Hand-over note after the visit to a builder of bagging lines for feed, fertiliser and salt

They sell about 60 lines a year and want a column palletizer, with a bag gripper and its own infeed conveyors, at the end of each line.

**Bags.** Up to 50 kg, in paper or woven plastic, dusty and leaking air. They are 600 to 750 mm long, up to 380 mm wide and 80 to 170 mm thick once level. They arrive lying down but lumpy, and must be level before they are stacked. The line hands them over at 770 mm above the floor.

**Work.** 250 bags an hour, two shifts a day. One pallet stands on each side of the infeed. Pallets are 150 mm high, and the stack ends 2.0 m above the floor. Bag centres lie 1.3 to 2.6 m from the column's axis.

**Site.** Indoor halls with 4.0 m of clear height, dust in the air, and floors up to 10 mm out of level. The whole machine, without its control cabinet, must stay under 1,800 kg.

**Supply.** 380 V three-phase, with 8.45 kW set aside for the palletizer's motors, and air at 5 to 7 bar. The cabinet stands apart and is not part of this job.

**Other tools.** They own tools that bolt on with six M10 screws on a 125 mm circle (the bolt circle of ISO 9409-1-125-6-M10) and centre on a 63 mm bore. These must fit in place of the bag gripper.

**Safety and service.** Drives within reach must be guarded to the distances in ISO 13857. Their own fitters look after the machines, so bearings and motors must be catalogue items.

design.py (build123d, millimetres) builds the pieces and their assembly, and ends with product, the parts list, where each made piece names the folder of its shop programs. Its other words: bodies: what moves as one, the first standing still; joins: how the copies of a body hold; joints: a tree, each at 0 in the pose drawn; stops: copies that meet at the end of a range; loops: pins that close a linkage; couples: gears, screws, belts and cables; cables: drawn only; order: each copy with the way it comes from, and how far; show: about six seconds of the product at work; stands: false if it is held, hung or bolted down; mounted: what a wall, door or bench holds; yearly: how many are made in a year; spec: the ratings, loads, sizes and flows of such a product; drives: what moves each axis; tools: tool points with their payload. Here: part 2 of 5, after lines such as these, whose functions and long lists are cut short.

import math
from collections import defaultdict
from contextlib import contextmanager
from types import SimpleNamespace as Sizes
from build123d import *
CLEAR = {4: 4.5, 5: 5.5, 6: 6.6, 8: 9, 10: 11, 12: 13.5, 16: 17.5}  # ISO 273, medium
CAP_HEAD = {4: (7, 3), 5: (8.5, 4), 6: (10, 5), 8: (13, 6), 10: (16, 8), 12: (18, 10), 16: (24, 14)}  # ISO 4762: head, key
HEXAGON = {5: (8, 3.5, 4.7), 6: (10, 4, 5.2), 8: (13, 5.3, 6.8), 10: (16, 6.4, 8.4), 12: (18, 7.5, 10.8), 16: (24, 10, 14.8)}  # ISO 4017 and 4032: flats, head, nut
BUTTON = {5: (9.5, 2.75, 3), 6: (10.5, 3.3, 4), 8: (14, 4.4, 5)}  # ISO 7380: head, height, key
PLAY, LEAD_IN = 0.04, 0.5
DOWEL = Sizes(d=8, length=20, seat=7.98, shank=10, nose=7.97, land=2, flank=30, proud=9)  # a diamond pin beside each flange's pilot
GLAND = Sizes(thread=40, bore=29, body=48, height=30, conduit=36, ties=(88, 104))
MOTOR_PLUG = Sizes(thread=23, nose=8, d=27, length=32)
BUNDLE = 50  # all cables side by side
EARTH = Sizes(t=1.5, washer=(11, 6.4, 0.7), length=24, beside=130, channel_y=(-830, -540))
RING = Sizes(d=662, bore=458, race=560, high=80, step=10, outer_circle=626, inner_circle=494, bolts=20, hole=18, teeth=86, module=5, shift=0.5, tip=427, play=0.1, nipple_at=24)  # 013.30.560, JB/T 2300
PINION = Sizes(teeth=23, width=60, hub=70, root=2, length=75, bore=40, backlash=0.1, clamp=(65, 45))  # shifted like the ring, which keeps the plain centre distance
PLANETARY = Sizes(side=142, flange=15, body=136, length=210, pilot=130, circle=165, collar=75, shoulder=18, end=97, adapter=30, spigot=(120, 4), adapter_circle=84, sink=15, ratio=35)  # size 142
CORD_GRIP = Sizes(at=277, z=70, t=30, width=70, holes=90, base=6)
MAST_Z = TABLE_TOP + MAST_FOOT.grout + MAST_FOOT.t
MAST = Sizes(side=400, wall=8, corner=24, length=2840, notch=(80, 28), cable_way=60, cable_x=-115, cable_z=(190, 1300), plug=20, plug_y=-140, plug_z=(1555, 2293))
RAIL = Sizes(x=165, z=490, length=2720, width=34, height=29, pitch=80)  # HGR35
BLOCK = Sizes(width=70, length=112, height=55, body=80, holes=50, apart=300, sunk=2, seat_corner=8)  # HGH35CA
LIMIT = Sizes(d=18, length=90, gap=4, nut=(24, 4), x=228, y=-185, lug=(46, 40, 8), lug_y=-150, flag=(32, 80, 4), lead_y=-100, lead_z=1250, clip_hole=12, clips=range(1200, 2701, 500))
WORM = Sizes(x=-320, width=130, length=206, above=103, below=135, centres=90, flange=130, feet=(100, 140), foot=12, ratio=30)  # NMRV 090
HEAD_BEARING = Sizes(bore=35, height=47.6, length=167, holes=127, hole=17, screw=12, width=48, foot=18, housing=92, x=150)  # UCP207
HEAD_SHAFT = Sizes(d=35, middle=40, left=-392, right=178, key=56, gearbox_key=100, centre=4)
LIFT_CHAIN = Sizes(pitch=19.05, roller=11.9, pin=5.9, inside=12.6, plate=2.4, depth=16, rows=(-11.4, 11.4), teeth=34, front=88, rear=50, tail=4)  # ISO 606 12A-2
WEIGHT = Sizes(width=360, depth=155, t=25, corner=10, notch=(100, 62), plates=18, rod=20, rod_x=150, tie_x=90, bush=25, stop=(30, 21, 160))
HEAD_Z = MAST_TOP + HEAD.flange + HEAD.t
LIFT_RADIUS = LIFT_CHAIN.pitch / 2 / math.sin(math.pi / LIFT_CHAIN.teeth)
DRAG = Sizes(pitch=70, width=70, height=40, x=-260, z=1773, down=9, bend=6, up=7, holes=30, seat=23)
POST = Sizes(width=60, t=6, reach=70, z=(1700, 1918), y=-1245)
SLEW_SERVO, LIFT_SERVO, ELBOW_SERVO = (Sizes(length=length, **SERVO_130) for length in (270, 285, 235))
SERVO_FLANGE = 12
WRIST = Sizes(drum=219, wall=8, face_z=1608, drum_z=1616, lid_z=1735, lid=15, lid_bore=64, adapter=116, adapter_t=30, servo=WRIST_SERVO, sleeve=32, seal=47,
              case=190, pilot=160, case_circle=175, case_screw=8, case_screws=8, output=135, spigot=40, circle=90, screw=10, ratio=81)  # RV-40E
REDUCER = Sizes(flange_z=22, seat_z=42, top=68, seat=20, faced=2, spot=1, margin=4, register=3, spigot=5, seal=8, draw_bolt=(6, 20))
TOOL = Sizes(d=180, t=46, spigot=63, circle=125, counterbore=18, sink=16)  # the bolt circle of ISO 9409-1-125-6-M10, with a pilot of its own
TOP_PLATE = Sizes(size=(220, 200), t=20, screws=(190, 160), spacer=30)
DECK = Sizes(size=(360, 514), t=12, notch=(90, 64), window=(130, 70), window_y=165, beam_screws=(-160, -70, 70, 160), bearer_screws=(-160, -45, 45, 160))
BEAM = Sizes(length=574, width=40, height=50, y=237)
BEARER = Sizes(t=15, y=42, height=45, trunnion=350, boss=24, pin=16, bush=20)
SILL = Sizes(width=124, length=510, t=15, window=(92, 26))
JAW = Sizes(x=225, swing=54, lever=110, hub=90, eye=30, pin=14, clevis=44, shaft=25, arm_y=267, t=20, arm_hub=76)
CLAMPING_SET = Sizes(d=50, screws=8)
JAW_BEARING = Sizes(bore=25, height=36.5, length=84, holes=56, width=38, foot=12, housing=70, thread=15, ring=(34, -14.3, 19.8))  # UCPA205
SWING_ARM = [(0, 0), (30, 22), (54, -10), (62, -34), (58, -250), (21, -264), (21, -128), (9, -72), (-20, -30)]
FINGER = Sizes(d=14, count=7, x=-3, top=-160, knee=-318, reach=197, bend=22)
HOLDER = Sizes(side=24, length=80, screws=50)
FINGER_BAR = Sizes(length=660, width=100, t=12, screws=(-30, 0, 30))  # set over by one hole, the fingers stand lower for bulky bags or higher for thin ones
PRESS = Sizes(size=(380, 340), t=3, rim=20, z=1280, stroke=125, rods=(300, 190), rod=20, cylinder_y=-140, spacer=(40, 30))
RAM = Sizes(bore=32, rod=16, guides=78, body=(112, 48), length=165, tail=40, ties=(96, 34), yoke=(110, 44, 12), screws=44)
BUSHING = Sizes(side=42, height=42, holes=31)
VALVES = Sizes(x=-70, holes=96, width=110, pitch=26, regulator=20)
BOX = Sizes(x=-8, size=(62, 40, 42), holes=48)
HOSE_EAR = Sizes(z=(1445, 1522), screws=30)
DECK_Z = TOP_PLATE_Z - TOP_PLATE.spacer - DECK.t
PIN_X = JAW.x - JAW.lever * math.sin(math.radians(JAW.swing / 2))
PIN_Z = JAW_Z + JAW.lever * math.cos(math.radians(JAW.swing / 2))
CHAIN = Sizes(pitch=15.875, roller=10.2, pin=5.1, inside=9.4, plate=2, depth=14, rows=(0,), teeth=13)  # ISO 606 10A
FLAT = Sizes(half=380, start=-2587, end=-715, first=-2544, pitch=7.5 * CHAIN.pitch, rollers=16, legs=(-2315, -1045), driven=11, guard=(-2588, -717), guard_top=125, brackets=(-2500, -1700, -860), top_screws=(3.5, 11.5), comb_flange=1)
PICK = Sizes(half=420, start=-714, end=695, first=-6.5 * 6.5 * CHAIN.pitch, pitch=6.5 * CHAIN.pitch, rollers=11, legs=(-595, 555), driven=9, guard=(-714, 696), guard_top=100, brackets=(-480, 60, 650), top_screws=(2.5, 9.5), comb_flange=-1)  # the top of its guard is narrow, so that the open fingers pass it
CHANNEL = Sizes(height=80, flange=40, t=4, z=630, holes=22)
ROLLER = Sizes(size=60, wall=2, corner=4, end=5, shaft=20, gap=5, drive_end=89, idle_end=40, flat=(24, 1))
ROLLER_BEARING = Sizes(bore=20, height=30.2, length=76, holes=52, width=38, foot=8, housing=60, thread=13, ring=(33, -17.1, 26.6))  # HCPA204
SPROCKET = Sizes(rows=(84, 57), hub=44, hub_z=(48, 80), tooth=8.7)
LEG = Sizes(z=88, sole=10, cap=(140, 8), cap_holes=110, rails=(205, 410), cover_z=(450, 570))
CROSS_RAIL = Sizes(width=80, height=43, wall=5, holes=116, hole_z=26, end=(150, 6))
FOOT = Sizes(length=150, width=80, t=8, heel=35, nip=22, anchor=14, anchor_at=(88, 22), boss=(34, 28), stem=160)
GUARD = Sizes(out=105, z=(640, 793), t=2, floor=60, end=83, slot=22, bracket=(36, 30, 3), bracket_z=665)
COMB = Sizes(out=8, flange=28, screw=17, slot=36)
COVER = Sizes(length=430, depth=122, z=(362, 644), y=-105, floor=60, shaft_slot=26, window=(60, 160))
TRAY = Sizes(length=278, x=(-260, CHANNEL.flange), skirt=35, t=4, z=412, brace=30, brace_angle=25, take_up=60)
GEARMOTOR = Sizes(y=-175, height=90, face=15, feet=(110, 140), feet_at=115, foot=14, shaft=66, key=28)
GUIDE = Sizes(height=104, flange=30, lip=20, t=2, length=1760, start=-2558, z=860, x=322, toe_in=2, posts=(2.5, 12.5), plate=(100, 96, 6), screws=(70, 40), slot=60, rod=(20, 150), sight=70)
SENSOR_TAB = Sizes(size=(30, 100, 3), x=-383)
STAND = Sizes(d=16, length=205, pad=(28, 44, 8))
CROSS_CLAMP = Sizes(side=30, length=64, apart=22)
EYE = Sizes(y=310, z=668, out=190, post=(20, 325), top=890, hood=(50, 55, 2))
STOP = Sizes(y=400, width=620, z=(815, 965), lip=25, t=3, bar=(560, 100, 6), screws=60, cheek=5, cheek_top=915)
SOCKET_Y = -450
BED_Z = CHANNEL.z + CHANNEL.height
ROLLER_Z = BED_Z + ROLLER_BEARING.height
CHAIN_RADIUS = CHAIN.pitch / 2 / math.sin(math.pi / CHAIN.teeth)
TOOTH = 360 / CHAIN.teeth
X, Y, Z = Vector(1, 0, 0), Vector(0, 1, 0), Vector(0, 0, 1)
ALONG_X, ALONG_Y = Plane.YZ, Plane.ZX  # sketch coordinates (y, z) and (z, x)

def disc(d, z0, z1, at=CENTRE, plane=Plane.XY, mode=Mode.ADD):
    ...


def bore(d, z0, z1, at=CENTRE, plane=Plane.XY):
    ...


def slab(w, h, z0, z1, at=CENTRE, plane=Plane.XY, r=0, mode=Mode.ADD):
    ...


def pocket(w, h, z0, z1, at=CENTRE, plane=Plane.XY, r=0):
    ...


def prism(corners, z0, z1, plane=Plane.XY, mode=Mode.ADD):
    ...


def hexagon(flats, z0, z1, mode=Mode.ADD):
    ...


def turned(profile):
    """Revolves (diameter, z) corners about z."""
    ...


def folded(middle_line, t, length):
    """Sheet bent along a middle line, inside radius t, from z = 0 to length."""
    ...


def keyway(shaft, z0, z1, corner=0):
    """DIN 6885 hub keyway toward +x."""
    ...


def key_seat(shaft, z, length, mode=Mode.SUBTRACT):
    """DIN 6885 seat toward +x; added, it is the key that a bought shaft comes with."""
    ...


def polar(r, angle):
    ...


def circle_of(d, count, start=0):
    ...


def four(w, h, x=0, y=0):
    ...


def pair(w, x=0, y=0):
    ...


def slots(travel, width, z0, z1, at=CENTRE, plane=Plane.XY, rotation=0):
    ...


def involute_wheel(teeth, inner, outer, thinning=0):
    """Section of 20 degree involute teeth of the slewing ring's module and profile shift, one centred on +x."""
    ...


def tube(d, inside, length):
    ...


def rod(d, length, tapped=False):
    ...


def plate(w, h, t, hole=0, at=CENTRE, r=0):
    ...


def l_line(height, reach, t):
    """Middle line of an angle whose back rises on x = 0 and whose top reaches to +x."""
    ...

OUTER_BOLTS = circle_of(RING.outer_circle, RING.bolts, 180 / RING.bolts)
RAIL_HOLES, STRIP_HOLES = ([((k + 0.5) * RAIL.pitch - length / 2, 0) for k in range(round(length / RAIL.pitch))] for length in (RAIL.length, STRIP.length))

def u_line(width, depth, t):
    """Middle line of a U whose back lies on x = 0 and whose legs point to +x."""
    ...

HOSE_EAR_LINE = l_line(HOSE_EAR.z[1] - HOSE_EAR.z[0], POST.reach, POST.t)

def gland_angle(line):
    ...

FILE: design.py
TOOL_PROFILE = [(WRIST.spigot, -REDUCER.spigot), (TOOL.spigot - PLAY - 2 * LEAD_IN, -REDUCER.spigot), (TOOL.spigot - PLAY, LEAD_IN - REDUCER.spigot), (TOOL.spigot - PLAY, 0),
                (TOOL.d - 2, 0), (TOOL.d, 1), (TOOL.d, TOOL.t - 1), (TOOL.d - 2, TOOL.t), (WRIST.spigot + 2 * LEAD_IN, TOOL.t), (WRIST.spigot, TOOL.t - LEAD_IN)]
TOOL_SCREWS = circle_of(TOOL.circle, 6, 30)
TOOL_DOWELS = [(TOOL.circle / 2, 0), (0, WRIST.circle / 2)]


def make_tool_flange():
    with BuildPart() as part:
        turned(TOOL_PROFILE)
        bore(CLEAR[WRIST.screw], 0, TOOL.t, circle_of(WRIST.circle, 6))
        bore(TOOL.counterbore, 0, TOOL.sink, circle_of(WRIST.circle, 6))
        bore(10, 0, 28, TOOL_SCREWS)
        bore(DOWEL.seat, 0, TOOL.t, TOOL_DOWELS)
    return part.part


# ================================================================ Gripper
BEAM_SCREWS = [(x, side * BEAM.y) for x in DECK.beam_screws for side in (-1, 1)]
BEARER_SCREWS = [(x, side * (BEARER.y + BEARER.t / 2)) for x in DECK.bearer_screws for side in (-1, 1)]
BUSHING_SCREWS = [(x + k * BUSHING.holes / 2, y + k * BUSHING.holes / 2) for x, y in four(*PRESS.rods) for k in (-1, 1)]
FINGER_Y = [(k - (FINGER.count - 1) / 2) * PICK.pitch for k in range(FINGER.count)]
HOLDER_SCREWS = [(y, k * HOLDER.screws / 2) for y in FINGER_Y for k in (-1, 1)]
SWING_ARM_SCREWS = [p for z in FINGER_BAR.screws for p in pair(2 * JAW.arm_y, y=z)]
BAR_X, BAR_Z = FINGER.x + HOLDER.side / 2, FINGER.top - FINGER_BAR.width / 2


def make_gripper_top_plate():
    t = TOP_PLATE.t
    with BuildPart() as part:
        slab(*TOP_PLATE.size, 0, t, r=4)
        bore(TOOL.spigot, 0, t)
        bore(CLEAR[10], 0, t, TOOL_SCREWS)
        bore(DOWEL.d, 0, t, [(TOOL.circle / 2, 0)])
        bore(CLEAR[8], 0, t, four(*TOP_PLATE.screws))
    return part.part


def make_gripper_spacer():
    return plate(TOP_PLATE.size[1], TOP_PLATE.spacer, TOP_PLATE.spacer, CLEAR[8], pair(TOP_PLATE.screws[1]))


def make_gripper_deck():
    t = DECK.t
    with BuildPart() as part:
        slab(*DECK.size, 0, t, r=4)
        pocket(*DECK.notch, 0, t, pair(DECK.size[0]), r=8)
        pocket(*DECK.window, 0, t, [(0, 0), (0, DECK.window_y)], r=12)
        bore(8, 0, t, four(*TOP_PLATE.screws))
        bore(CLEAR[8], 0, t, BEAM_SCREWS + four(*RAM.ties, y=PRESS.cylinder_y))
        bore(RAM.rod + 2, 0, t, pair(RAM.guides, y=PRESS.cylinder_y))
        bore(CLEAR[6], 0, t, BEARER_SCREWS)
        bore(PRESS.rod + 2, 0, t, four(*PRESS.rods))
        bore(5, 0, t, BUSHING_SCREWS + pair(BOX.holes, BOX.x, -BEAM.y))
    return part.part


def make_cross_beam():
    with BuildPart() as part:
        slab(BEAM.length, BEAM.width, 0, BEAM.height)
        bore(8, BEAM.height - 24, BEAM.height, [(x, 0) for x in DECK.beam_screws])
        bore(CLEAR[10], 0, BEAM.height, pair(JAW_BEARING.holes, JAW.x) + pair(JAW_BEARING.holes, -JAW.x))
        face = [(BEAM.height / 2, x) for x, _ in pair(VALVES.holes, VALVES.x) + pair(HOSE_EAR.screws, JAW.x)]
        bore(6, -BEAM.width / 2, 0, face, ALONG_Y)
    return part.part


def make_cylinder_bearer():
    eyes = pair(2 * BEARER.trunnion, y=PIN_Z - DECK_Z)
    with BuildPart() as part:
        prism([(-BEARER.trunnion, 0), (-BEARER.trunnion, -BEARER.boss), (-BEAM.length / 2, -BEARER.height),
               (BEAM.length / 2, -BEARER.height), (BEARER.trunnion, -BEARER.boss), (BEARER.trunnion, 0)], 0, BEARER.t)
        disc(2 * BEARER.boss, 0, BEARER.t, eyes)
        bore(BEARER.bush, 0, BEARER.t, eyes)
        bore(6, -20, 0, [(BEARER.t / 2, x) for x in DECK.bearer_screws], ALONG_Y)
    return part.part


def make_bearing_sill():
    with BuildPart() as part:
        slab(SILL.width, SILL.length, 0, SILL.t, r=4)
        pocket(*SILL.window, 0, SILL.t, r=4)
        pocket(SILL.width / 2, BEAM.y / 2, 0, SILL.t, [(0, -BEAM.y / 2), (0, BEAM.y / 2)], r=12)
        bore(CLEAR[10], 0, SILL.t, four(JAW_BEARING.holes, 2 * BEAM.y))
    return part.part


JAW_END = JAW.arm_y + JAW.t / 2 + 2


def make_jaw_shaft():
    """Bright bar, h9."""
    with BuildPart() as part:
        disc(JAW.shaft, -JAW_END, JAW_END)
        chamfer(part.edges().filter_by(GeomType.CIRCLE), 2 * LEAD_IN)
    return part.part


def make_jaw_lever():
    """The eye stands half the swing ahead of +y."""
    angle = 90 - JAW.swing / 2
    eye = Vector(polar(JAW.lever, angle))
    across = Vector(polar(1, angle + 90))
    with BuildPart() as part:
        disc(JAW.hub, 0, JAW.t)
        disc(JAW.eye, 0, JAW.t, [eye])
        prism([across * -JAW.hub / 6, eye - across * JAW.eye / 2.2, eye + across * JAW.eye / 2.2, across * JAW.hub / 6], 0, JAW.t)
        bore(CLAMPING_SET.d, 0, JAW.t)
        bore(JAW.pin, 0, JAW.t, [eye])
    return part.part


def make_swing_arm():
    seat = BAR_X + FINGER_BAR.t
    with BuildPart() as part:
        disc(JAW.arm_hub, 0, JAW.t)
        prism(SWING_ARM, 0, JAW.t)
        bore(CLAMPING_SET.d, 0, JAW.t)
        bore(8, seat, seat + 24, [(BAR_Z + z, JAW.t / 2) for z in FINGER_BAR.screws], ALONG_X)
    return part.part


def make_finger_bar():
    with BuildPart() as part:
        slab(FINGER_BAR.length, FINGER_BAR.width, 0, FINGER_BAR.t)
        bore(CLEAR[6], 0, FINGER_BAR.t, HOLDER_SCREWS)
        bore(CLEAR[8], 0, FINGER_BAR.t, SWING_ARM_SCREWS)
    return part.part


def make_finger_holder():
    with BuildPart() as part:
        slab(HOLDER.side, HOLDER.side, -HOLDER.length / 2, HOLDER.length / 2)
        bore(FINGER.d + 0.1, -HOLDER.length / 2, HOLDER.length / 2)
        bore(CLEAR[6], 0, HOLDER.side, [(0, -HOLDER.screws / 2), (0, HOLDER.screws / 2)], ALONG_X)
    return part.part


def make_finger():
    """Its origin lies between its two screws."""
    top, knee = FINGER.top - BAR_Z, FINGER.knee - BAR_Z
    with BuildPart() as part:
        with BuildLine(Plane.XZ):
            FilletPolyline((0, top), (0, knee), (-FINGER.reach, knee), radius=FINGER.bend)
        with BuildSketch(Plane.XY.offset(top)):
            Circle(FINGER.d / 2)
        sweep()
        chamfer(part.faces().filter_by(GeomType.PLANE).edges(), 2)
        bore(6, -FINGER.d, FINGER.d, [(0, -HOLDER.screws / 2), (0, HOLDER.screws / 2)], ALONG_X)
    return part.part


PRESS_LINE = u_line(PRESS.size[1], PRESS.rim, PRESS.t)
YOKE_SCREWS = pair(RAM.screws, y=PRESS.cylinder_y)


def make_press_plate():
    with BuildPart() as part:
        folded(PRESS_LINE, PRESS.t, PRESS.size[0])
        bore(CLEAR[8], 0, PRESS.t, [(y, PRESS.size[0] / 2 + x) for x, y in four(*PRESS.rods) + YOKE_SCREWS], ALONG_X)
    return part.part


def make_press_spacer():
    return plate(RAM.yoke[0], *PRESS.spacer, CLEAR[8], pair(RAM.screws))


def make_press_rod():
    """It fills its bushing at the end of the stroke."""
    return rod(PRESS.rod, DECK_Z + DECK.t + BUSHING.height + PRESS.stroke - PRESS.z - PRESS.t, tapped=True)  # no longer, so that it passes under the forearm when raised


def make_weight_rod():
    return rod(WEIGHT.rod, HEAD_Z - MAST_Z - 2, tapped=True)


def make_hose_ear():
    """Its flange is at the bottom, so that the conduit has room to bend under the forearm."""
    with BuildPart() as part:
        gland_angle(HOSE_EAR_LINE)
        bore(CLEAR[6], 0, POST.t, [(HOSE_EAR.z[1] - DECK_Z + BEAM.height / 2, z) for z, _ in pair(HOSE_EAR.screws, POST.width / 2)], ALONG_X)
    return part.part


# ================================================================ Conveyors
def roller_y(conveyor, k):
    return conveyor.first + k * conveyor.pitch


def bearing_screws(conveyor):
    return [roller_y(conveyor, k) + side * ROLLER_BEARING.holes / 2 for k in range(conveyor.rollers) for side in (-1, 1)]


POST_Y = [roller_y(FLAT, k) for k in GUIDE.posts]
STOP_SCREW_Y = [y for y, _ in pair(STOP.screws, STOP.bar[0] + STOP.bar[1] / 2)]
CHANNEL_LINE = u_line(CHANNEL.height, CHANNEL.flange, CHANNEL.t)
CHANNEL_MID = CHANNEL.z + CHANNEL.height / 2


def top_holes(conveyor):
    """Screws through the top of a side channel, by size."""
    return {10: bearing_screws(conveyor), 8: POST_Y if conveyor is FLAT else STOP_SCREW_Y}


def side_channel(conveyor, drive_side):
    """Along z; its top is +y on the drive side and -y on the idle side."""
    top = CHANNEL.height * (1 if drive_side else -1)
    along = lambda ys: [(y - conveyor.start, CHANNEL.holes) for y in ys]
    with BuildPart() as part:
        folded(CHANNEL_LINE, CHANNEL.t, conveyor.end - conveyor.start)
        for size, ys in top_holes(conveyor).items():
            bore(CLEAR[size], 0, top, along(ys), ALONG_Y)
        bore(CLEAR[8], 0, -top, along(y for leg in conveyor.legs for y, _ in pair(LEG.cap_holes, leg)), ALONG_Y)
        if drive_side:
            bore(CLEAR[6], 0, CHANNEL.t, [(GUARD.bracket_z - CHANNEL_MID, y - conveyor.start) for y in conveyor.brackets], ALONG_X)
        else:
            bore(CLEAR[6], 0, CHANNEL.t, [(0, y - conveyor.start) for y in EARTH.channel_y if conveyor.start < y < conveyor.end], ALONG_X)
            if conveyor is PICK:
                bore(CLEAR[5], 0, CHANNEL.t, [(0, z) for z, _ in pair(BOX.holes, SOCKET_Y - PICK.start)], ALONG_X)
        if conveyor is PICK:
            bore(CLEAR[8], 0, CHANNEL.t, [(math.copysign(1, top) * (EYE.z - CHANNEL_MID), EYE.y - PICK.start)], ALONG_X)
    return part.part


def make_long_drive_channel():
    return side_channel(FLAT, True)


def make_long_idle_channel():
    return side_channel(FLAT, False)


def make_short_drive_channel():
    return side_channel(PICK, True)


def make_short_idle_channel():
    return side_channel(PICK, False)


LEG_TOP = CHANNEL.z - LEG.cap[1]


def make_leg():
    with BuildPart() as part:
        folded(CHANNEL_LINE, CHANNEL.t, LEG_TOP - LEG.z)
    return part.part


def make_drive_leg():
    with BuildPart() as part:
        add(make_leg())
        bore(CLEAR[6], 0, CHANNEL.t, [(0, z - LEG.z) for z in LEG.cover_z], ALONG_X)
    return part.part


def make_leg_cap():
    return plate(LEG.cap[0], CHANNEL.flange, LEG.cap[1], CLEAR[8], pair(LEG.cap_holes, y=CHANNEL.holes - CHANNEL.flange / 2), r=2)


def make_leg_sole():
    return plate(CHANNEL.height, CHANNEL.flange, LEG.sole, 16, [(0, CHANNEL.holes - CHANNEL.flange / 2)], r=2)


def make_foot_plate():
    toe, half = FOOT.length - FOOT.heel, FOOT.width / 2
    with BuildPart() as part:
        prism([(toe, -half), (toe, half), (FOOT.nip - FOOT.heel, half), (-FOOT.heel, half - FOOT.nip), (-FOOT.heel, FOOT.nip - half), (FOOT.nip - FOOT.heel, -half)], 0, FOOT.t)
        fillet(part.edges().filter_by(Axis.Z), 3)
        bore(FOOT.anchor, 0, FOOT.t, [(FOOT.anchor_at[0], side * FOOT.anchor_at[1]) for side in (-1, 1)])
    return part.part


def make_foot_boss():
    return tube(FOOT.boss[0], 16, FOOT.boss[1])


def rolled_channel(length, holes=False):
    """Along x, its back on z = 0 and its flanges down."""
    with BuildPart() as part:
        slab(length, CROSS_RAIL.width, -CROSS_RAIL.height, 0)
        pocket(length, CROSS_RAIL.width - 2 * CROSS_RAIL.wall, -CROSS_RAIL.height, -CROSS_RAIL.wall)
        if holes:
            bore(CLEAR[10], -CROSS_RAIL.width, CROSS_RAIL.width, [(-CROSS_RAIL.hole_z, x) for x, _ in pair(CROSS_RAIL.holes)], ALONG_Y)
    return part.part


def stretcher_length(conveyor):
    return conveyor.legs[1] - conveyor.legs[0] - CROSS_RAIL.width - 2 * CROSS_RAIL.end[1]


def make_narrow_upper_rail():
    return rolled_channel(2 * FLAT.half)


def make_narrow_lower_rail():
    return rolled_channel(2 * FLAT.half, holes=True)


def make_wide_upper_rail():
    return rolled_channel(2 * PICK.half)


def make_wide_lower_rail():
    return rolled_channel(2 * PICK.half, holes=True)


def make_long_stretcher():
    return rolled_channel(stretcher_length(FLAT))


def make_short_stretcher():
    return rolled_channel(stretcher_length(PICK))


def make_stretcher_end():
    return plate(CROSS_RAIL.end[0], CROSS_RAIL.height, CROSS_RAIL.end[1], CLEAR[10], pair(CROSS_RAIL.holes, y=CROSS_RAIL.height / 2 - CROSS_RAIL.hole_z), r=2)


TRAY_LINE = u_line(TRAY.length, TRAY.skirt, TRAY.t)
TRAY_Y = -CROSS_RAIL.width / 2 - TRAY.length / 2
BRACE_LENGTH = (TRAY.length - TRAY.t) / math.cos(math.radians(TRAY.brace_angle))


def make_motor_tray():
    with BuildPart() as part:
        folded(TRAY_LINE, TRAY.t, TRAY.x[1] - TRAY.x[0])
        with BuildSketch(ALONG_X):  # slots tension the chain
            with Locations(*four(*GEARMOTOR.feet[::-1], GEARMOTOR.y - TRAY_Y, TRAY.x[1] - GEARMOTOR.face + GEARMOTOR.feet_at)):
                SlotCenterToCenter(TRAY.take_up, CLEAR[10])
        extrude(amount=TRAY.t, mode=Mode.SUBTRACT)
    return part.part


def make_tray_brace():
    half, skew = TRAY.brace / 2, TRAY.brace / 2 * math.tan(math.radians(TRAY.brace_angle))
    with BuildPart() as part:
        prism([(-skew, -half), (BRACE_LENGTH - skew, -half), (BRACE_LENGTH + skew, half), (skew, half)], -half, half)
        pocket(TRAY.brace - 4, TRAY.brace - 4, -half, BRACE_LENGTH + half, plane=ALONG_X)
    return part.part


def make_square_roller():
    half, inside = FLAT.half - ROLLER.gap, ROLLER.size - 2 * ROLLER.wall
    with BuildPart() as part:
        slab(ROLLER.size, ROLLER.size, 0, 2 * half, r=ROLLER.corner)
        pocket(inside, inside, 0, 2 * half, r=ROLLER.corner - ROLLER.wall)
    return part.part


def make_round_roller():
    return tube(ROLLER.size, ROLLER.size - 2 * ROLLER.wall, 2 * (PICK.half - ROLLER.gap))


def roller_end_holes():
    bore(ROLLER.shaft + 0.2, 0, ROLLER.end)
    bore(ROLLER.end, 0, ROLLER.end, [(ROLLER.shaft - 1, 0)])  # vent for welding


def make_square_roller_end():
    inside = ROLLER.size - 2 * ROLLER.wall - 0.2
    with BuildPart() as part:
        slab(inside, inside, 0, ROLLER.end, r=ROLLER.corner - ROLLER.wall)
        roller_end_holes()
    return part.part


def make_round_roller_end():
    with BuildPart() as part:
        disc(ROLLER.size - 2 * ROLLER.wall - 0.2, 0, ROLLER.end)
        roller_end_holes()
    return part.part


SET_SCREW_AT = sum(SPROCKET.rows) / 2


def roller_shaft(conveyor):
    """Bright bar, h9, with a flat for the sprocket's set screw."""
    flat = conveyor.half + SET_SCREW_AT
    with BuildPart() as part:
        disc(ROLLER.shaft, -conveyor.half - ROLLER.idle_end, conveyor.half + ROLLER.drive_end)
        pocket(2 * ROLLER.flat[1], ROLLER.shaft, flat - ROLLER.flat[0] / 2, flat + ROLLER.flat[0] / 2, [(ROLLER.shaft / 2, 0)])
    return part.part


def make_square_roller_shaft():
    return roller_shaft(FLAT)


def make_round_roller_shaft():
    return roller_shaft(PICK)


GUARD_HEIGHT = GUARD.z[1] - GUARD.z[0]
LONG_GUARD_LINE, SHORT_GUARD_LINE = ([(GUARD.floor, GUARD.t / 2), (GUARD.t / 2, GUARD.t / 2), *l_line(GUARD_HEIGHT, conveyor.guard_top, GUARD.t)[1:]] for conveyor in (FLAT, PICK))
BRACKET_SPAN = GUARD.out - GUARD.t - CHANNEL.t
BRACKET_LINE = u_line(BRACKET_SPAN, GUARD.bracket[0], GUARD.bracket[2])
BRACKET_HOLE = 24
COVER_LINE = u_line(COVER.length, COVER.depth, GUARD.t)


def top_screw_x(conveyor):
    return -conveyor.half - COMB.out + conveyor.comb_flange * (COMB.screw - GUARD.t / 2)


def chain_guard(conveyor, line):
    """A return flange keeps fingers out from below, but for the length of the drive cover."""
    folded(line, GUARD.t, conveyor.guard[1] - conveyor.guard[0])
    pocket(COVER.length + 2, 3 * GUARD.floor, 0, 2 * GUARD.t + 1, [(conveyor.guard[1] - conveyor.legs[1] - COVER.y, 0)], ALONG_Y)
    bore(CLEAR[6], GUARD_HEIGHT / 2, GUARD_HEIGHT, [(conveyor.guard[1] - roller_y(conveyor, k), top_screw_x(conveyor) + conveyor.half + GUARD.out) for k in conveyor.top_screws], ALONG_Y)


def make_long_guard():
    """The top is closed over the chains; two notches in its inner edge fit round the side guide's stand rods."""
    rod_inset = FLAT.guard_top - GUARD.out + CHANNEL.holes
    with BuildPart() as part:
        chain_guard(FLAT, LONG_GUARD_LINE)
        slots(2 * rod_inset, GUARD.slot, GUARD_HEIGHT / 2, GUARD_HEIGHT, [(FLAT.guard[1] - y, FLAT.guard_top) for y in POST_Y], ALONG_Y, rotation=90)
    return part.part


def make_short_guard():
    with BuildPart() as part:
        chain_guard(PICK, SHORT_GUARD_LINE)
        pocket(2 * (BED_Z - GUARD.z[0]), 4 * GUARD.slot, 0, GUARD.t, [(0, PICK.guard[1] - EYE.y - GUARD.slot)], ALONG_X, r=3)
    return part.part


COMB_Z = BED_Z + ROLLER_BEARING.foot
COMB_LINE = l_line(GUARD.z[1] - GUARD.t - COMB_Z, COMB.flange, GUARD.t)


def comb_start(conveyor):
    return conveyor.end if conveyor.comb_flange > 0 else conveyor.start


def guard_comb(conveyor):
    """The inner wall of a chain guard. It stands on the feet of the pillow blocks, and their housings shut its slots."""
    along = lambda k: abs(roller_y(conveyor, k) - comb_start(conveyor))
    with BuildPart() as part:
        folded(COMB_LINE, GUARD.t, conveyor.end - conveyor.start)
        slots(2 * (ROLLER_Z - COMB_Z), COMB.slot, 0, GUARD.t, [(0, along(k)) for k in range(conveyor.rollers)], ALONG_X)
        bore(CLEAR[6], 0, GUARD_HEIGHT, [(along(k), COMB.screw) for k in conveyor.top_screws], ALONG_Y)
    return part.part


def make_long_comb():
    return guard_comb(FLAT)


def make_short_comb():
    return guard_comb(PICK)


def make_sensor_tab():
    """Takes a second photo-eye, in line with the sight holes of the side guides."""
    return plate(*SENSOR_TAB.size, CLEAR[4], [p[::-1] for p in pair(25, GUIDE.z - GUARD.z[1] - SENSOR_TAB.size[1] / 2)], r=2)


def make_guard_end():
    with BuildPart() as part:
        slab(GUARD.end, GUARD_HEIGHT, 0, GUARD.t, [(GUARD.end / 2, GUARD_HEIGHT / 2)], r=2)
    return part.part


def make_guard_bracket():
    with BuildPart() as part:
        folded(BRACKET_LINE, GUARD.bracket[2], GUARD.bracket[1])
        bore(CLEAR[6], -BRACKET_SPAN, 0, [(GUARD.bracket[1] / 2, BRACKET_HOLE)], ALONG_Y)
    return part.part

def make_drive_cover():
    height = COVER.z[1] - COVER.z[0]
    with BuildPart() as part:
        folded(COVER_LINE, GUARD.t, height)
        pocket(2 * (COVER.depth - COVER.floor), 2 * COVER.length, LEG_TOP - COVER.z[0], height, [(COVER.depth, 0)])  # passes under the side channel
    return part.part


def make_cover_back():
    """Shuts the drive cover's inner side. Its x runs along the conveyor from the leg, its y up from the floor."""
    with BuildPart() as part:
        slab(COVER.length - 3 * GUARD.t, GUARD.z[0] - COVER.z[0], 0, GUARD.t, [(COVER.y, (GUARD.z[0] + COVER.z[0]) / 2)], r=2)
        slots(TRAY.take_up, COVER.shaft_slot, 0, GUARD.t, [(GEARMOTOR.y, TRAY.z + GEARMOTOR.height)])
        pocket(*COVER.window, 0, GUARD.t, [(0, sum(LEG.cover_z) / 2)], r=3)  # the cover's brackets pass into the leg
    return part.part


def make_cover_floor():
    return plate(COVER.floor, COVER.length, GUARD.t, r=2)


GUIDE_LINE = [(GUIDE.flange - GUIDE.t / 2, GUIDE.lip - GUIDE.height / 2), *u_line(GUIDE.height, GUIDE.flange - GUIDE.t / 2, GUIDE.t), (GUIDE.flange - GUIDE.t / 2, GUIDE.height / 2 - GUIDE.lip)]


def make_side_guide():
    with BuildPart() as part:
        folded(GUIDE_LINE, GUIDE.t, GUIDE.length)
        bore(GUIDE.height / 2 - 7, 0, GUIDE.t, [(0, GUIDE.length - GUIDE.sight)], ALONG_X)  # sight hole
    return part.part


def make_guide_plate():
    with BuildPart() as part:
        add(plate(*GUIDE.plate, r=8))
        slots(GUIDE.slot, CLEAR[6], 0, GUIDE.plate[2], pair(GUIDE.screws[0]), rotation=90)
    return part.part


def make_guide_nut_plate():
    return plate(GUIDE.plate[0], GUIDE.plate[1] - 4, GUIDE.plate[2], 6, four(*GUIDE.screws), r=3)


def make_guide_rod():
    return rod(*GUIDE.rod)


def make_stand_rod():
    return rod(STAND.d, STAND.length, tapped=True)


def make_stand_pad():
    return plate(*STAND.pad, CLEAR[8], r=2)  # backs the channel under a stand rod


def make_cross_clamp():
    """A stand rod passes along z at the origin, a 20 mm rod along y beside it; a set screw from each end holds them."""
    half, middle = CROSS_CLAMP.side / 2, CROSS_CLAMP.apart / 2 + 1
    with BuildPart() as part:
        slab(CROSS_CLAMP.length, CROSS_CLAMP.side, -half, half, [(middle, 0)])
        bore(STAND.d + 0.1, -half, half)
        bore(GUIDE.rod[0] + 0.1, -half, half, [(0, CROSS_CLAMP.apart)], ALONG_Y)
        bore(8, -CROSS_CLAMP.length, 0, plane=ALONG_X)
        bore(8, CROSS_CLAMP.apart, CROSS_CLAMP.length, plane=ALONG_X)
    return part.part


def make_eye_post():
    return rod(*EYE.post, tapped=True)


HOOD_LINE = l_line(EYE.hood[1], EYE.hood[1] + 10, EYE.hood[2])
HOOD_POST = 42


def make_eye_hood():
    width, height, t = EYE.hood
    with BuildPart() as part:
        folded(HOOD_LINE, t, width)
        bore(CLEAR[8], 0, height, [(width / 2, HOOD_POST)], ALONG_Y)
        bore(CLEAR[4], 0, t, pair(25, height / 2 - 4, width / 2), ALONG_X)
    return part.part


STOP_LINE = l_line(STOP.z[1] - STOP.z[0], STOP.lip, STOP.t)


def make_end_stop():
    with BuildPart() as part:
        folded(STOP_LINE, STOP.t, STOP.width)
    return part.part


def make_stop_cheek():
    near, far, base = STOP.bar[0] - STOP.y - STOP.t, sum(STOP.bar[:2]) - STOP.y - STOP.t, BED_Z + STOP.bar[2]
    with BuildPart() as part:
        prism([(near, 0), (far, 0), (far, STOP.z[0] - base - 25), (0, STOP.cheek_top - base), (0, STOP.z[0] - base)], 0, STOP.cheek)
    return part.part


def make_stop_bar():
    return plate(2 * (PICK.half + CHANNEL.flange), *STOP.bar[1:], CLEAR[8], four(2 * (PICK.half + CHANNEL.holes), STOP.screws), r=3)


# ================================================================ Bought parts, to their catalogue sizes
def cap_screw(d, length):
    head, key = CAP_HEAD[d]
    with BuildPart() as part:
        turned([(0, -length), (d, -length), (d, 0), (head, 0), (head, d), (0, d)])
        hexagon(key, 0.45 * d, d, Mode.SUBTRACT)
    return part.part


def button_screw(d, length):
    head, height, key = BUTTON[d]
    with BuildPart() as part:
        turned([(0, -length), (d, -length), (d, 0), (head, 0), (0.9 * head, 0.4 * height), (0.45 * head, height), (0, height)])
        hexagon(key, 0.4 * height, height, Mode.SUBTRACT)
    return part.part


def bolt(d, length):
    with BuildPart() as part:
        disc(d, -length, 0)
        hexagon(HEXAGON[d][0], 0, HEXAGON[d][1])
    return part.part


def set_screw(d, length):
    with BuildPart() as part:
        disc(d, -length, 0)
        hexagon(d / 2, -d / 2, 0, Mode.SUBTRACT)
    return part.part


def stud(d, length):
    with BuildPart() as part:
        disc(d, -length, 0)
    return part.part


def nut(d):
    with BuildPart() as part:
        hexagon(HEXAGON[d][0], 0, HEXAGON[d][2])
        bore(d, 0, HEXAGON[d][2])
    return part.part


def key(shaft, length):
    with BuildPart() as part:
        key_seat(shaft, 0, length, Mode.ADD)
    return part.part


def make_dowel():
    """Diamond pin: a round shank, and a nose that bears on two lands only, toward -x and +x."""
    d, nose, shank, tip = DOWEL.d, DOWEL.nose, DOWEL.shank, DOWEL.length
    run, drop = polar(d, DOWEL.flank)
    ridge = (DOWEL.land + math.sqrt(nose ** 2 - DOWEL.land ** 2) * drop / run) / 2
    with BuildPart() as part:
        turned([(0, 0), (d - 2 * LEAD_IN, 0), (d, LEAD_IN), (d, shank), (nose, shank), (nose, tip - LEAD_IN), (nose - 2 * LEAD_IN, tip), (0, tip)])
        for side in (-1, 1):
            prism([(0, side * ridge), (run, side * (ridge - drop)), (0, side * d), (-run, side * (ridge - drop))], shank, tip, mode=Mode.SUBTRACT)
    return part.part


def make_inner_ring():
    top = RING.high - RING.step
    with BuildPart() as part:
        turned([(RING.tip, RING.step), (RING.bore, RING.step), (RING.bore, LEAD_IN), (RING.bore + 2 * LEAD_IN, 0), (RING.race - 4, 0), (RING.race - 4, 25), (RING.race + 26, 40), (RING.race - 4, 55), (RING.race - 4, top), (RING.tip, top)])
        extrude(involute_wheel(RING.teeth, RING.tip / 2 - 1, RING.module * (RING.teeth / 2 + RING.shift + 1.25)), top, dir=Z, mode=Mode.SUBTRACT)
        bore(RING.hole, 0, top, circle_of(RING.inner_circle, RING.bolts))
    return part.part


def make_outer_ring():
    race = RING.race + 0.2
    with BuildPart() as part:
        turned([(race - 4, RING.step), (RING.d, RING.step), (RING.d, RING.high - LEAD_IN), (RING.d - 2 * LEAD_IN, RING.high), (race - 4, RING.high), (race - 4, 55), (race + 26, 40), (race - 4, 25)])
        bore(16, RING.high - 32, RING.high, OUTER_BOLTS)
        for k in range(4):  # grease nipples
            disc(11, RING.d / 2 - 1, RING.d / 2 + 9, [(0, RING.high / 2)], ALONG_X.rotated((0, 0, RING.nipple_at + 90 * k)))
    return part.part


def socket_at(s):
    return 0, s.flange / 2 + 22, s.length - s.flange / 4 - 19


def servo_case(s):
    """Flange on z = 0, stator, then the encoder under the end cap; the socket is on +y."""
    cap = s.length - s.flange / 4
    with BuildPart() as part:
        slab(s.flange, s.flange, 0, cap, r=s.flange / 12)
        pocket(s.flange / 2.6, s.flange / 2.6, SERVO_FLANGE, cap, four(s.flange, s.flange), r=s.screw)
        slab(0.85 * s.flange, 0.85 * s.flange, cap, s.length, r=s.flange / 3.4)
        disc(s.pilot - PLAY, -4, 0)
        disc(s.screw, s.length, s.length + 2, four(0.6 * s.flange, 0.6 * s.flange))  # the cap's screws
        slab(30, 22, cap - 34, cap - 4, [(0, s.flange / 2 + 11)], r=4)
        bore(MOTOR_PLUG.thread, socket_at(s)[1] - MOTOR_PLUG.nose, socket_at(s)[1], [(socket_at(s)[2], 0)], ALONG_Y)
        bore(CLEAR[s.screw], 0, SERVO_FLANGE, circle_of(s.circle, 4, 45))
        bore(s.shaft + 2 * PLAY, -4, s.length - 6)
        bore(s.flange / 2 + 1, 19.9, cap - 19.9)
        bore(s.flange / 2 + 1, cap + 2, cap + 8)
    return part.part


def servo_rotor(s):
    cap = s.length - s.flange / 4
    with BuildPart() as part:
        disc(s.shaft, -s.shaft_length, s.length - 8)
        disc(s.flange / 2, 20, cap - 20)
        disc(s.flange / 2, cap + 4, cap + 6)  # encoder disc
        key_seat(s.shaft, -s.shaft_length / 2 - 4, s.shaft_length - 16, Mode.ADD)
        bore(REDUCER.draw_bolt[0], -s.shaft_length, REDUCER.draw_bolt[1] - s.shaft_length)
    return part.part


def input_shaft(s, sleeve, stem, length):
    """A gearbox's input: a keyed sleeve for the motor, whose flange lies on z = 0, and a stem that carries the teeth."""
    with BuildPart() as part:
        turned([(0, -length), (stem, -length), (stem, -s.shaft_length - 8), (sleeve - 2, -s.shaft_length - 8), (sleeve, -s.shaft_length - 5), (sleeve, -8), (0, -8)])
        bore(s.shaft, -s.shaft_length, 0)
        keyway(s.shaft, -s.shaft_length, 0)
    return part.part


ADAPTER_SCREWS = circle_of(PLANETARY.adapter_circle, 4)
SLEW_MOTOR_SCREWS = circle_of(SLEW_SERVO.circle, 4, 45)
PLANETARY_TOP = PLANETARY.length - PLANETARY.adapter + PLANETARY.spigot[1]


def make_planetary_case():
    p = PLANETARY
    with BuildPart() as part:
        turned([(0, -p.flange), (p.pilot - PLAY - 2, -p.flange), (p.pilot - PLAY, 1 - p.flange), (p.pilot - PLAY, 0), (0, 0)])
        slab(p.side, p.side, 0, p.flange, r=19)
        disc(p.body, p.flange, p.length - p.adapter)
        disc(p.spigot[0] - PLAY, p.flange, PLANETARY_TOP)
        bore(p.collar + 2 * PLAY, -p.flange, 10)
        bore(40 + 2 * PLAY, 10, p.length)
        bore(112, 9.9, 50.1)
        bore(CLEAR[10], 0, p.flange, circle_of(p.circle, 4, 45))
        bore(8, PLANETARY_TOP - 20, PLANETARY_TOP, ADAPTER_SCREWS)
    return part.part


def make_planetary_adapter():
    """It goes on after the gearbox, whose screws it covers."""
    p = PLANETARY
    with BuildPart() as part:
        slab(SLEW_SERVO.flange, SLEW_SERVO.flange, -p.adapter, 0, r=11)
        bore(44, -p.adapter, 0)
        bore(SLEW_SERVO.pilot, -6, 0)
        bore(p.spigot[0], -p.adapter, p.spigot[1] - p.adapter)
        bore(CLEAR[8], -p.adapter, 0, ADAPTER_SCREWS)
        bore(15, -p.sink, 0, ADAPTER_SCREWS)
        bore(8, -20, 0, SLEW_MOTOR_SCREWS)
    return part.part


def make_planetary_output():
    p = PLANETARY
    with BuildPart() as part:
        turned([(0, -p.end), (PINION.bore - 2, -p.end), (PINION.bore, 1 - p.end), (PINION.bore, -p.shoulder), (p.collar, -p.shoulder), (p.collar, 10), (110, 10), (110, 50), (21, 50), (21, 20), (0, 20)])
    return part.part


def make_worm_case():
    half, worm = WORM.width / 2, [(-WORM.centres, 0)]
    with BuildPart() as part:
        slab(WORM.length, WORM.above + WORM.below, -half, half, [(0, (WORM.above - WORM.below) / 2)], ALONG_X, r=12)
        for side in (-1, 1):
            pocket(62, 72, side * (half - 14), side * half, four(120, 142, y=(WORM.above - WORM.below) / 2), ALONG_X, r=8)
            pocket(62, 42, side * (half - 28), side * half, pair(120, y=WORM.foot + 21 - WORM.below), ALONG_X, r=8)
            disc(160, side * (half - 14), side * half, plane=ALONG_X)
            disc(110, side * half, side * (half + 3), plane=ALONG_X)
            bore(10, side * (half - 12), side * half, circle_of(130, 8, 22.5), ALONG_X)
            pocket(120, 76, side * (WORM.length / 2 - 12), side * WORM.length / 2, [(25, 0)], ALONG_Y, r=8)
            bore(13, side * (WORM.length / 2 - 11), side * WORM.length / 2, four(140, 104), ALONG_Y)
        pocket(76, WORM.length, WORM.above - 10, WORM.above)
        bore(62, -WORM.length / 2, 4 - WORM.length / 2, worm, ALONG_Y)
        disc(84, WORM.length / 2, WORM.flange, worm, ALONG_Y)
        slab(LIFT_SERVO.flange, LIFT_SERVO.flange, WORM.flange - 18, WORM.flange, worm, ALONG_Y, r=11)
        bore(LIFT_SERVO.pilot, WORM.flange - 6, WORM.flange, worm, ALONG_Y)
        bore(8, WORM.flange - 18, WORM.flange, [(z - WORM.centres, x) for z, x in circle_of(LIFT_SERVO.circle, 4, 45)], ALONG_Y)
        bore(40 + 2 * PLAY, -80.1, WORM.flange, worm, ALONG_Y)
        bore(50 + 2 * PLAY, -WORM.width, WORM.width, plane=ALONG_X)
        bore(146, -20.1, 20.1, plane=ALONG_X)
        bore(13, -WORM.below, WORM.foot - WORM.below, four(*WORM.feet))
    return part.part


def make_worm_wheel():
    with BuildPart() as part:
        disc(50, -70, 70)
        disc(142, -20, 20)
        bore(HEAD_SHAFT.d, -70, 70)
        keyway(HEAD_SHAFT.d, -70, 70)
    return part.part


def reducer_case(joint):
    with BuildPart() as part:
        disc(joint.pilot - 2 * PLAY, 8, REDUCER.top)
        disc(joint.case, REDUCER.flange_z, REDUCER.seat_z)
        bore(joint.output - 19.9, 0, REDUCER.top)
        bore(joint.output + 0.1, 0, 26.05)
        bore(joint.output + 0.1, 49.95, REDUCER.top)
        bore(CLEAR[joint.case_screw], 0, REDUCER.top, circle_of(joint.case_circle, joint.case_screws))
    return part.part


def reducer_output(joint):
    d = joint.output
    with BuildPart() as part:
        turned([(0, -REDUCER.spigot), (joint.spigot - PLAY - 1, -REDUCER.spigot), (joint.spigot - PLAY, LEAD_IN - REDUCER.spigot), (joint.spigot - PLAY, 0), (d, 0), (d, 26),
                (d - 20, 26), (d - 20, 50), (d, 50), (d, REDUCER.top), (22.2, REDUCER.top), (22.2, 30), (0, 30)])
        bore(joint.screw, 0, 24, circle_of(joint.circle, 6))
        bore(DOWEL.d, 0, DOWEL.length / 2, [(0, joint.circle / 2)])
    return part.part


def motor_z(joint):
    return joint.lid_z + joint.lid - REDUCER.spot + joint.adapter_t


def input_length(joint):
    return motor_z(joint) - joint.face_z - 40


def reducer_input(joint):
    """A bolt through it draws it against the end of the motor's shaft."""
    with BuildPart() as part:
        add(input_shaft(joint.servo, joint.sleeve, 22, input_length(joint)))
        bore(CLEAR[REDUCER.draw_bolt[0]], -input_length(joint), 0)
    return part.part


def rail_section(grown=0):
    half = [(RAIL.width / 2, 0), (RAIL.width / 2, 9), (RAIL.width / 2 - 5, 13), (RAIL.width / 2 - 5, 17), (RAIL.width / 2, 21), (RAIL.width / 2, 26), (RAIL.width / 2 - 3, RAIL.height + grown)]
    return [(y + grown, z) for y, z in half] + [(-y - grown, z) for y, z in reversed(half)]


def make_guide_rail():
    with BuildPart() as part:
        prism(rail_section(), -RAIL.length / 2, RAIL.length / 2, ALONG_X)
        bore(CLEAR[8], 0, RAIL.height, RAIL_HOLES)
        bore(14, RAIL.height - 12, RAIL.height, RAIL_HOLES)
    return part.part


def make_guide_block():
    with BuildPart() as part:
        slab(BLOCK.body, BLOCK.width, 7.5, BLOCK.height)
        slab(BLOCK.length, BLOCK.width - 3, 7.5, BLOCK.height - 7)  # end caps with wipers
        prism(rail_section(PLAY), -BLOCK.length, BLOCK.length, ALONG_X, Mode.SUBTRACT)
        bore(8, BLOCK.height - 12, BLOCK.height, four(BLOCK.holes, BLOCK.holes))
    return part.part


def make_head_bearing():
    """Shaft along z, foot toward -y."""
    b = HEAD_BEARING
    with BuildPart() as part:
        slab(b.length, b.foot, -b.width / 2, b.width / 2, [(0, b.foot / 2 - b.height)])
        disc(b.housing, -0.4 * b.width, 0.4 * b.width)
        slab(0.8 * b.housing, b.height, -0.4 * b.width, 0.4 * b.width, [(0, -b.height / 2)])
        disc(1.45 * b.bore, -b.width / 2, b.width / 2)
        disc(6, 0, b.housing / 2 + 11, plane=ALONG_Y)  # grease nipple
        bore(b.bore + 0.06, -b.width, b.width)
        bore(b.hole, -b.height, b.foot - b.height, [(0, -b.holes / 2), (0, b.holes / 2)], ALONG_Y)
    return part.part


def tapped_pillow_block(b):
    """Shaft along z, base toward -y; the inner ring is locked to the shaft on its +z side."""
    with BuildPart() as part:
        slab(b.length, b.foot, -b.width / 2, b.width / 2, [(0, b.foot / 2 - b.height)])
        disc(b.housing, -12, 12)
        prism([(-b.length / 2 + 2, -b.height), (b.length / 2 - 2, -b.height), (b.housing / 2 - 0.5, 0), (0.5 - b.housing / 2, 0)], -12, 12)
        disc(*b.ring)
        disc(6, 0, b.housing / 2 + 8, plane=ALONG_Y.rotated((0, 0, -45)))  # grease nipple
        bore(b.bore + 0.06, -b.width, b.width)
        bore(10, -b.height, b.thread - b.height, [(0, -b.holes / 2), (0, b.holes / 2)], ALONG_Y)
    return part.part


def clamping_set(shaft, d, length):
    heads = circle_of((d + shaft) / 2, CLAMPING_SET.screws)
    with BuildPart() as part:
        disc(d + PLAY, -length / 2, length / 2)
        disc(CAP_HEAD[6][0], length / 2, length / 2 + 6, heads)
        bore(CAP_HEAD[6][1], length / 2 + 2, length / 2 + 6, heads)
        bore(shaft - PLAY, -length, length)
    return part.part


def sprocket(c, rows, tooth, hub, hub_z, shaft, screw_z, keyed=False):
    """ISO 606 teeth in rows along z, a tooth gap on +x; the set screw comes from +x, or from -x if there is a key."""
    radius, step = c.pitch / 2 / math.sin(math.pi / c.teeth), 360 / c.teeth
    tip, seat = radius + 0.25 * c.pitch, radius - c.roller / 2 - 0.2
    with BuildPart() as part:
        for z in rows:
            prism([polar(r, (k + f) * step) for k in range(c.teeth) for r, f in ((seat, 0.17), (radius - 2, 0.35), (tip, 0.44), (tip, 0.56), (radius - 2, 0.65), (seat, 0.83))], z - tooth / 2, z + tooth / 2)
        disc(hub, *hub_z)
        bore(shaft, *hub_z)
        bore(8, 0, -hub / 2 if keyed else hub / 2, [(0, screw_z)], ALONG_X)
        if keyed:
            keyway(shaft, *hub_z)
    return part.part


def roller_chain(c, pins, closed):
    """Pins along z at the given points, outer and inner links in turn; an open chain ends in bare pins."""
    links = [Location((Vector(a) + Vector(b)) / 2, math.degrees(math.atan2(b[1] - a[1], b[0] - a[0]))) for a, b in zip(pins, pins[1:] + pins[:closed])]
    inner, outer = c.inside / 2 + c.plate / 2, c.inside / 2 + 1.5 * c.plate + 0.1
    with BuildPart() as link:
        with BuildSketch():
            SlotCenterToCenter(c.pitch, c.depth)
        extrude(amount=c.plate / 2, both=True)
    half = c.rows[-1] + outer + c.plate / 2 + 0.6
    roller, pin = (rod(d, 2 * half).solid() for d in (c.roller, c.pin))
    plates = [at * Pos(0, 0, row + side * (inner if k % 2 else outer)) * link.solid() for k, at in enumerate(links) for row in c.rows for side in (-1, 1)]
    rollers = [Pos(*p, -half) * (roller if closed or 0 < k < len(pins) - 1 else pin) for k, p in enumerate(pins)]
    return rollers[0].fuse(*rollers[1:], *plates)


def chain_loop(conveyor, *below):
    """An endless chain round the sprockets of two rollers, and any below them: (centre, angle of a tooth gap)."""
    wheels = [(Vector(centre), gap) for centre, gap in [((0, 0), 270), *below, ((conveyor.pitch, 0), 90)]]
    leaves = [math.degrees(math.atan2((b - a).Y, (b - a).X)) - 90 for (a, _), (b, _) in zip(wheels, wheels[1:] + wheels[:1])]
    seated = []
    for k, (centre, gap) in enumerate(wheels):
        first, wrap = (leaves[k - 1] - gap) / TOOTH, (leaves[k] - leaves[k - 1]) % 360 / TOOTH
        seated += [centre + Vector(polar(CHAIN_RADIUS, gap + n * TOOTH)) for n in range(math.ceil(first - 0.1), math.floor(first + wrap + 0.1) + 1)]
    strands = [(a, b - a, round((b - a).length / CHAIN.pitch)) for a, b in zip(seated, seated[1:] + seated[:1])]
    return roller_chain(CHAIN, [tuple(a + run * n / links)[:2] for a, run, links in strands for n in range(links)], True)


def drive_chain(conveyor):
    motor = conveyor.legs[1] + GEARMOTOR.y - roller_y(conveyor, conveyor.driven), TRAY.z + GEARMOTOR.height - ROLLER_Z
    return chain_loop(conveyor, (motor, 180))


def make_lift_chain():
    c = LIFT_CHAIN
    front = [(-LIFT_RADIUS, -k * c.pitch) for k in range(c.front, 0, -1)]
    over = [polar(LIFT_RADIUS, 180 - 360 * k / c.teeth) for k in range(c.teeth // 2 + 1)]
    return roller_chain(c, front + over + [(LIFT_RADIUS, -k * c.pitch) for k in range(1, c.tail + 1)], False)


def drag_link(end=False):
    """Pins on the x axis, eyes one pitch along y; an end link has a thick floor with two threaded inserts."""
    p, half, r = DRAG.pitch, DRAG.width / 2, DRAG.height / 2
    with BuildPart() as part:
        for side in (-1, 1):
            for y, x0, x1 in ((0, half - 4, half), (p, half - 8.2, half - 4.2)):
                disc(2 * r, side * x0, side * x1, [(y, 0)], ALONG_X)
                slab(p / 2, 2 * r, side * x0, side * x1, [((y + p / 2) / 2, 0)], ALONG_X)
            slab(p - 2 * r - 4, 2 * r, side * (half - 8.2), side * half, [(p / 2, 0)], ALONG_X)
            disc(14, side * (half - 6), side * (half + 0.8), plane=ALONG_X)
        bore(14.2, -half, half, [(p, 0)], ALONG_X)
        slab(DRAG.width - 2, 20, -r, 4 - r, [(0, p / 2)])
        slab(DRAG.width - 2, 20, r - 4, r, [(0, p / 2)])
        if end:
            slab(DRAG.width - 2, 20, DRAG.seat - 9, DRAG.seat, [(0, p / 2)])
            bore(6, DRAG.seat - 9, DRAG.seat, pair(DRAG.holes, y=p / 2))
    return part.part


def make_jaw_cylinder():
    """Trunnions on the y axis, the rod toward -x."""
    with BuildPart() as part:
        disc(68, 20, 165, plane=ALONG_X)
        disc(74, -20, 20, plane=ALONG_X)
        disc(74, 165, 190, plane=ALONG_X)
        disc(28, 0.2 - BEARER.y, BEARER.y - 0.2, plane=ALONG_Y)
        disc(BEARER.pin - PLAY, -BEARER.y - BEARER.t, BEARER.y + BEARER.t, plane=ALONG_Y)
        slab(16, 16, -54, -30, [(8, 0), (177, 0)], r=4)  # flow controls
        slab(24, 10, 30, 41, [(40, 0), (135, 0)], r=2)  # reed switches
        bore(63, 19.9, 145.1, plane=ALONG_X)
        bore(20 + 2 * PLAY, -20, 20, plane=ALONG_X)
    return part.part


def make_jaw_piston():
    pin = PIN_X - BEARER.trunnion
    with BuildPart() as part:
        disc(62.9, 20, 45, plane=ALONG_X)
        disc(20, pin + 40, 20, plane=ALONG_X)
        slab(60, JAW.clevis, -14, 14, [(pin + 14, 0)])
        pocket(60, JAW.t + 2, -14, 14, [(pin, 0)])
        bore(JAW.pin, -JAW.clevis, JAW.clevis, [(0, pin)], ALONG_Y)
    return part.part


def make_clevis_pin():
    d, groove = JAW.pin - 0.06, -JAW.clevis - 0.2
    with BuildPart() as part:
        turned([(0, groove - 5), (d - 1, groove - 5), (d, groove - 4.5), (d, groove - 1.35), (12, groove - 1.35), (12, groove), (d, groove), (d, 0), (20, 0), (20, 3), (0, 3)])
    return part.part


def make_clip():
    with BuildPart() as part:
        add(tube(23, 12, 1.3))
        pocket(12, 10.4, 0, 1.3, [(6, 0)])
    return part.part


def make_press_cylinder():
    width, depth = RAM.body
    with BuildPart() as part:
        slab(width, depth, -RAM.length, 0, r=4)
        pocket(5, 8, -RAM.length, 0, four(24, depth) + four(60, depth))  # switch grooves
        for z in (-30, -30 - PRESS.stroke + 10):  # reed switches
            slab(5, 5, z - 12, z + 12, [(12, 1.5 - depth / 2)])
        bore(RAM.bore, -25.1 - PRESS.stroke, -9.9)
        bore(RAM.rod + 2 * PLAY, -RAM.length, -20)
        bore(RAM.rod + 2 * PLAY, -RAM.length, 0, pair(RAM.guides))
        bore(8, -18, 0, four(*RAM.ties))
    return part.part


YOKE_Z = PRESS.z + PRESS.t + PRESS.spacer[1] - DECK_Z


def make_press_piston():
    with BuildPart() as part:
        slab(*RAM.yoke[:2], YOKE_Z, YOKE_Z + RAM.yoke[2], r=4)
        disc(RAM.rod, YOKE_Z, -25)
        disc(RAM.bore - 0.1, -25, -10)
        disc(RAM.rod, YOKE_Z, RAM.tail, pair(RAM.guides))
        bore(8, YOKE_Z, YOKE_Z + RAM.yoke[2], pair(RAM.screws))
    return part.part


def make_ball_bushing():
    with BuildPart() as part:
        slab(BUSHING.side, BUSHING.side, 0, BUSHING.height, r=4)
        bore(PRESS.rod + PLAY, 0, BUSHING.height)
        bore(CLEAR[5], 0, BUSHING.height, [(k * BUSHING.holes / 2, k * BUSHING.holes / 2) for k in (-1, 1)])
    return part.part


def make_valve_block():
    """A valve for each jaw; between them the press's, on its pressure regulator."""
    with BuildPart() as part:
        slab(VALVES.width, 56, 0, 18, r=2)
        slab(22, 56, 18, 18 + VALVES.regulator, r=2)
        for x, raised in ((-VALVES.pitch, 0), (0, VALVES.regulator), (VALVES.pitch, 0)):
            slab(22, 66, 18 + raised, 52 + raised, [(x, 0)], r=2)
            slab(22, 30, 20 + raised, 48 + raised, [(x, 48)], r=4)  # coils
        bore(CLEAR[6], 0, 18, pair(VALVES.holes))
    return part.part


def make_photo_eye():
    with BuildPart() as part:
        slab(44, 40, 0, 20, r=3)
        disc(14, -22, 22, [(10, 0)], ALONG_Y)
        bore(4, 0, 10, pair(25))
    return part.part


def make_base_connector():
    with BuildPart() as part:
        slab(56, 156, 0, 6, r=6)
        slab(52, 120, 6, 96, r=6)
        pocket(34, 104, 84, 96, r=3)
        bore(CLEAR[6], 0, 6, [(0, -70), (0, 70)])
    return part.part


def make_limit_switch():
    """Its sensing face lies on z = 0; it is screwed in until the gap is right, and locked."""
    return stud(LIMIT.d, LIMIT.length)


def make_switch_nut():
    with BuildPart() as part:
        hexagon(LIMIT.nut[0], 0, LIMIT.nut[1])
        bore(LIMIT.d, 0, LIMIT.nut[1])
    return part.part


def make_gland():
    with BuildPart() as part:
        disc(GLAND.thread, -8, 0)
        hexagon(GLAND.body, 0, 8)
        disc(GLAND.body - 2, 8, GLAND.height)
        bore(GLAND.bore, -8, GLAND.height)
    return part.part


def blanking_plug(hole):
    with BuildPart() as part:
        turned([(0, -6), (hole, -6), (hole + 0.2, 0), (hole + 8, 0), (hole + 4, 3), (0, 3)])
    return part.part


def buffer(d, height):
    with BuildPart() as part:
        turned([(0, -10), (8, -10), (8, 0), (d, 0), (d - 6, height), (0, height)])
    return part.part


def grommet(hole):
    inside = hole - 8
    with BuildPart() as part:
        turned([(inside, -MAST.wall), (hole, -MAST.wall), (hole + 0.2, 0), (hole + 10, 0), (hole + 6, 3), (inside, 3)])
    return part.part


def make_cable_clip():
    with BuildPart() as part:
        slab(14, 12, 0, 7, [(LIMIT.clip_hole, 0)])
        slab(12, 12, 0, 2, r=1)
        pocket(9, 12, 0, 4.6, [(LIMIT.clip_hole, 0)])
        bore(CLEAR[4], 0, 2)
    return part.part


def make_earth_lug():
    """Its barrel points along +x."""
    with BuildPart() as part:
        disc(12, 0, EARTH.t)
        slab(14, 6, 0, EARTH.t, [(7, 0)])
        slab(EARTH.length / 2, 7, 0, 7, [(0.75 * EARTH.length, 0)])
        bore(CLEAR[6], 0, EARTH.t)
    return part.part


def make_cord_grip():
    g = CORD_GRIP
    with BuildPart() as part:
        slab(g.t, g.holes + 16, 0, g.base, r=4)
        slab(g.t, g.width, 0, g.z)
        disc(g.width, -g.t / 2, g.t / 2, [(0, g.z)], ALONG_X)
        bore(BUNDLE, -g.t, g.t, [(0, g.z)], ALONG_X)
        bore(CLEAR[6], 0, g.base, [p[::-1] for p in pair(g.holes)])
    return part.part


def make_motor_plug():
    p = MOTOR_PLUG
    with BuildPart() as part:
        turned([(13, -p.nose), (p.thread, -p.nose), (p.thread, 0), (p.d, 0), (p.d, 14), (p.thread, 16), (p.thread, p.length - 3), (17, p.length), (13, p.length)])
    return part.part


def make_gearmotor():
    """Shaft along +z from the gear case's face, feet toward -y."""
    g = GEARMOTOR
    with BuildPart() as part:
        slab(g.feet[1] + 30, g.foot, -g.feet_at - 72, -g.feet_at + 72, [(0, g.foot / 2 - g.height)])
        slab(112, 150, -180, 0, [(0, -8)], r=14)
        disc(128, -330, -180)
        with BuildSketch(Plane.XY.offset(-330)):  # cooling fins
            with PolarLocations(64, 16):
                Rectangle(14, 4)
        extrude(amount=130)
        disc(144, -385, -330)  # fan cowl
        slab(40, 80, -300, -220, [(80, 0)], r=5)  # terminal box
        bore(ROLLER.shaft + 2 * PLAY, -70, 0)
        bore(92, -50.1, -19.9)
        bore(CLEAR[10], -g.height, g.foot - g.height, four(*g.feet, -g.feet_at), ALONG_Y)
    return part.part
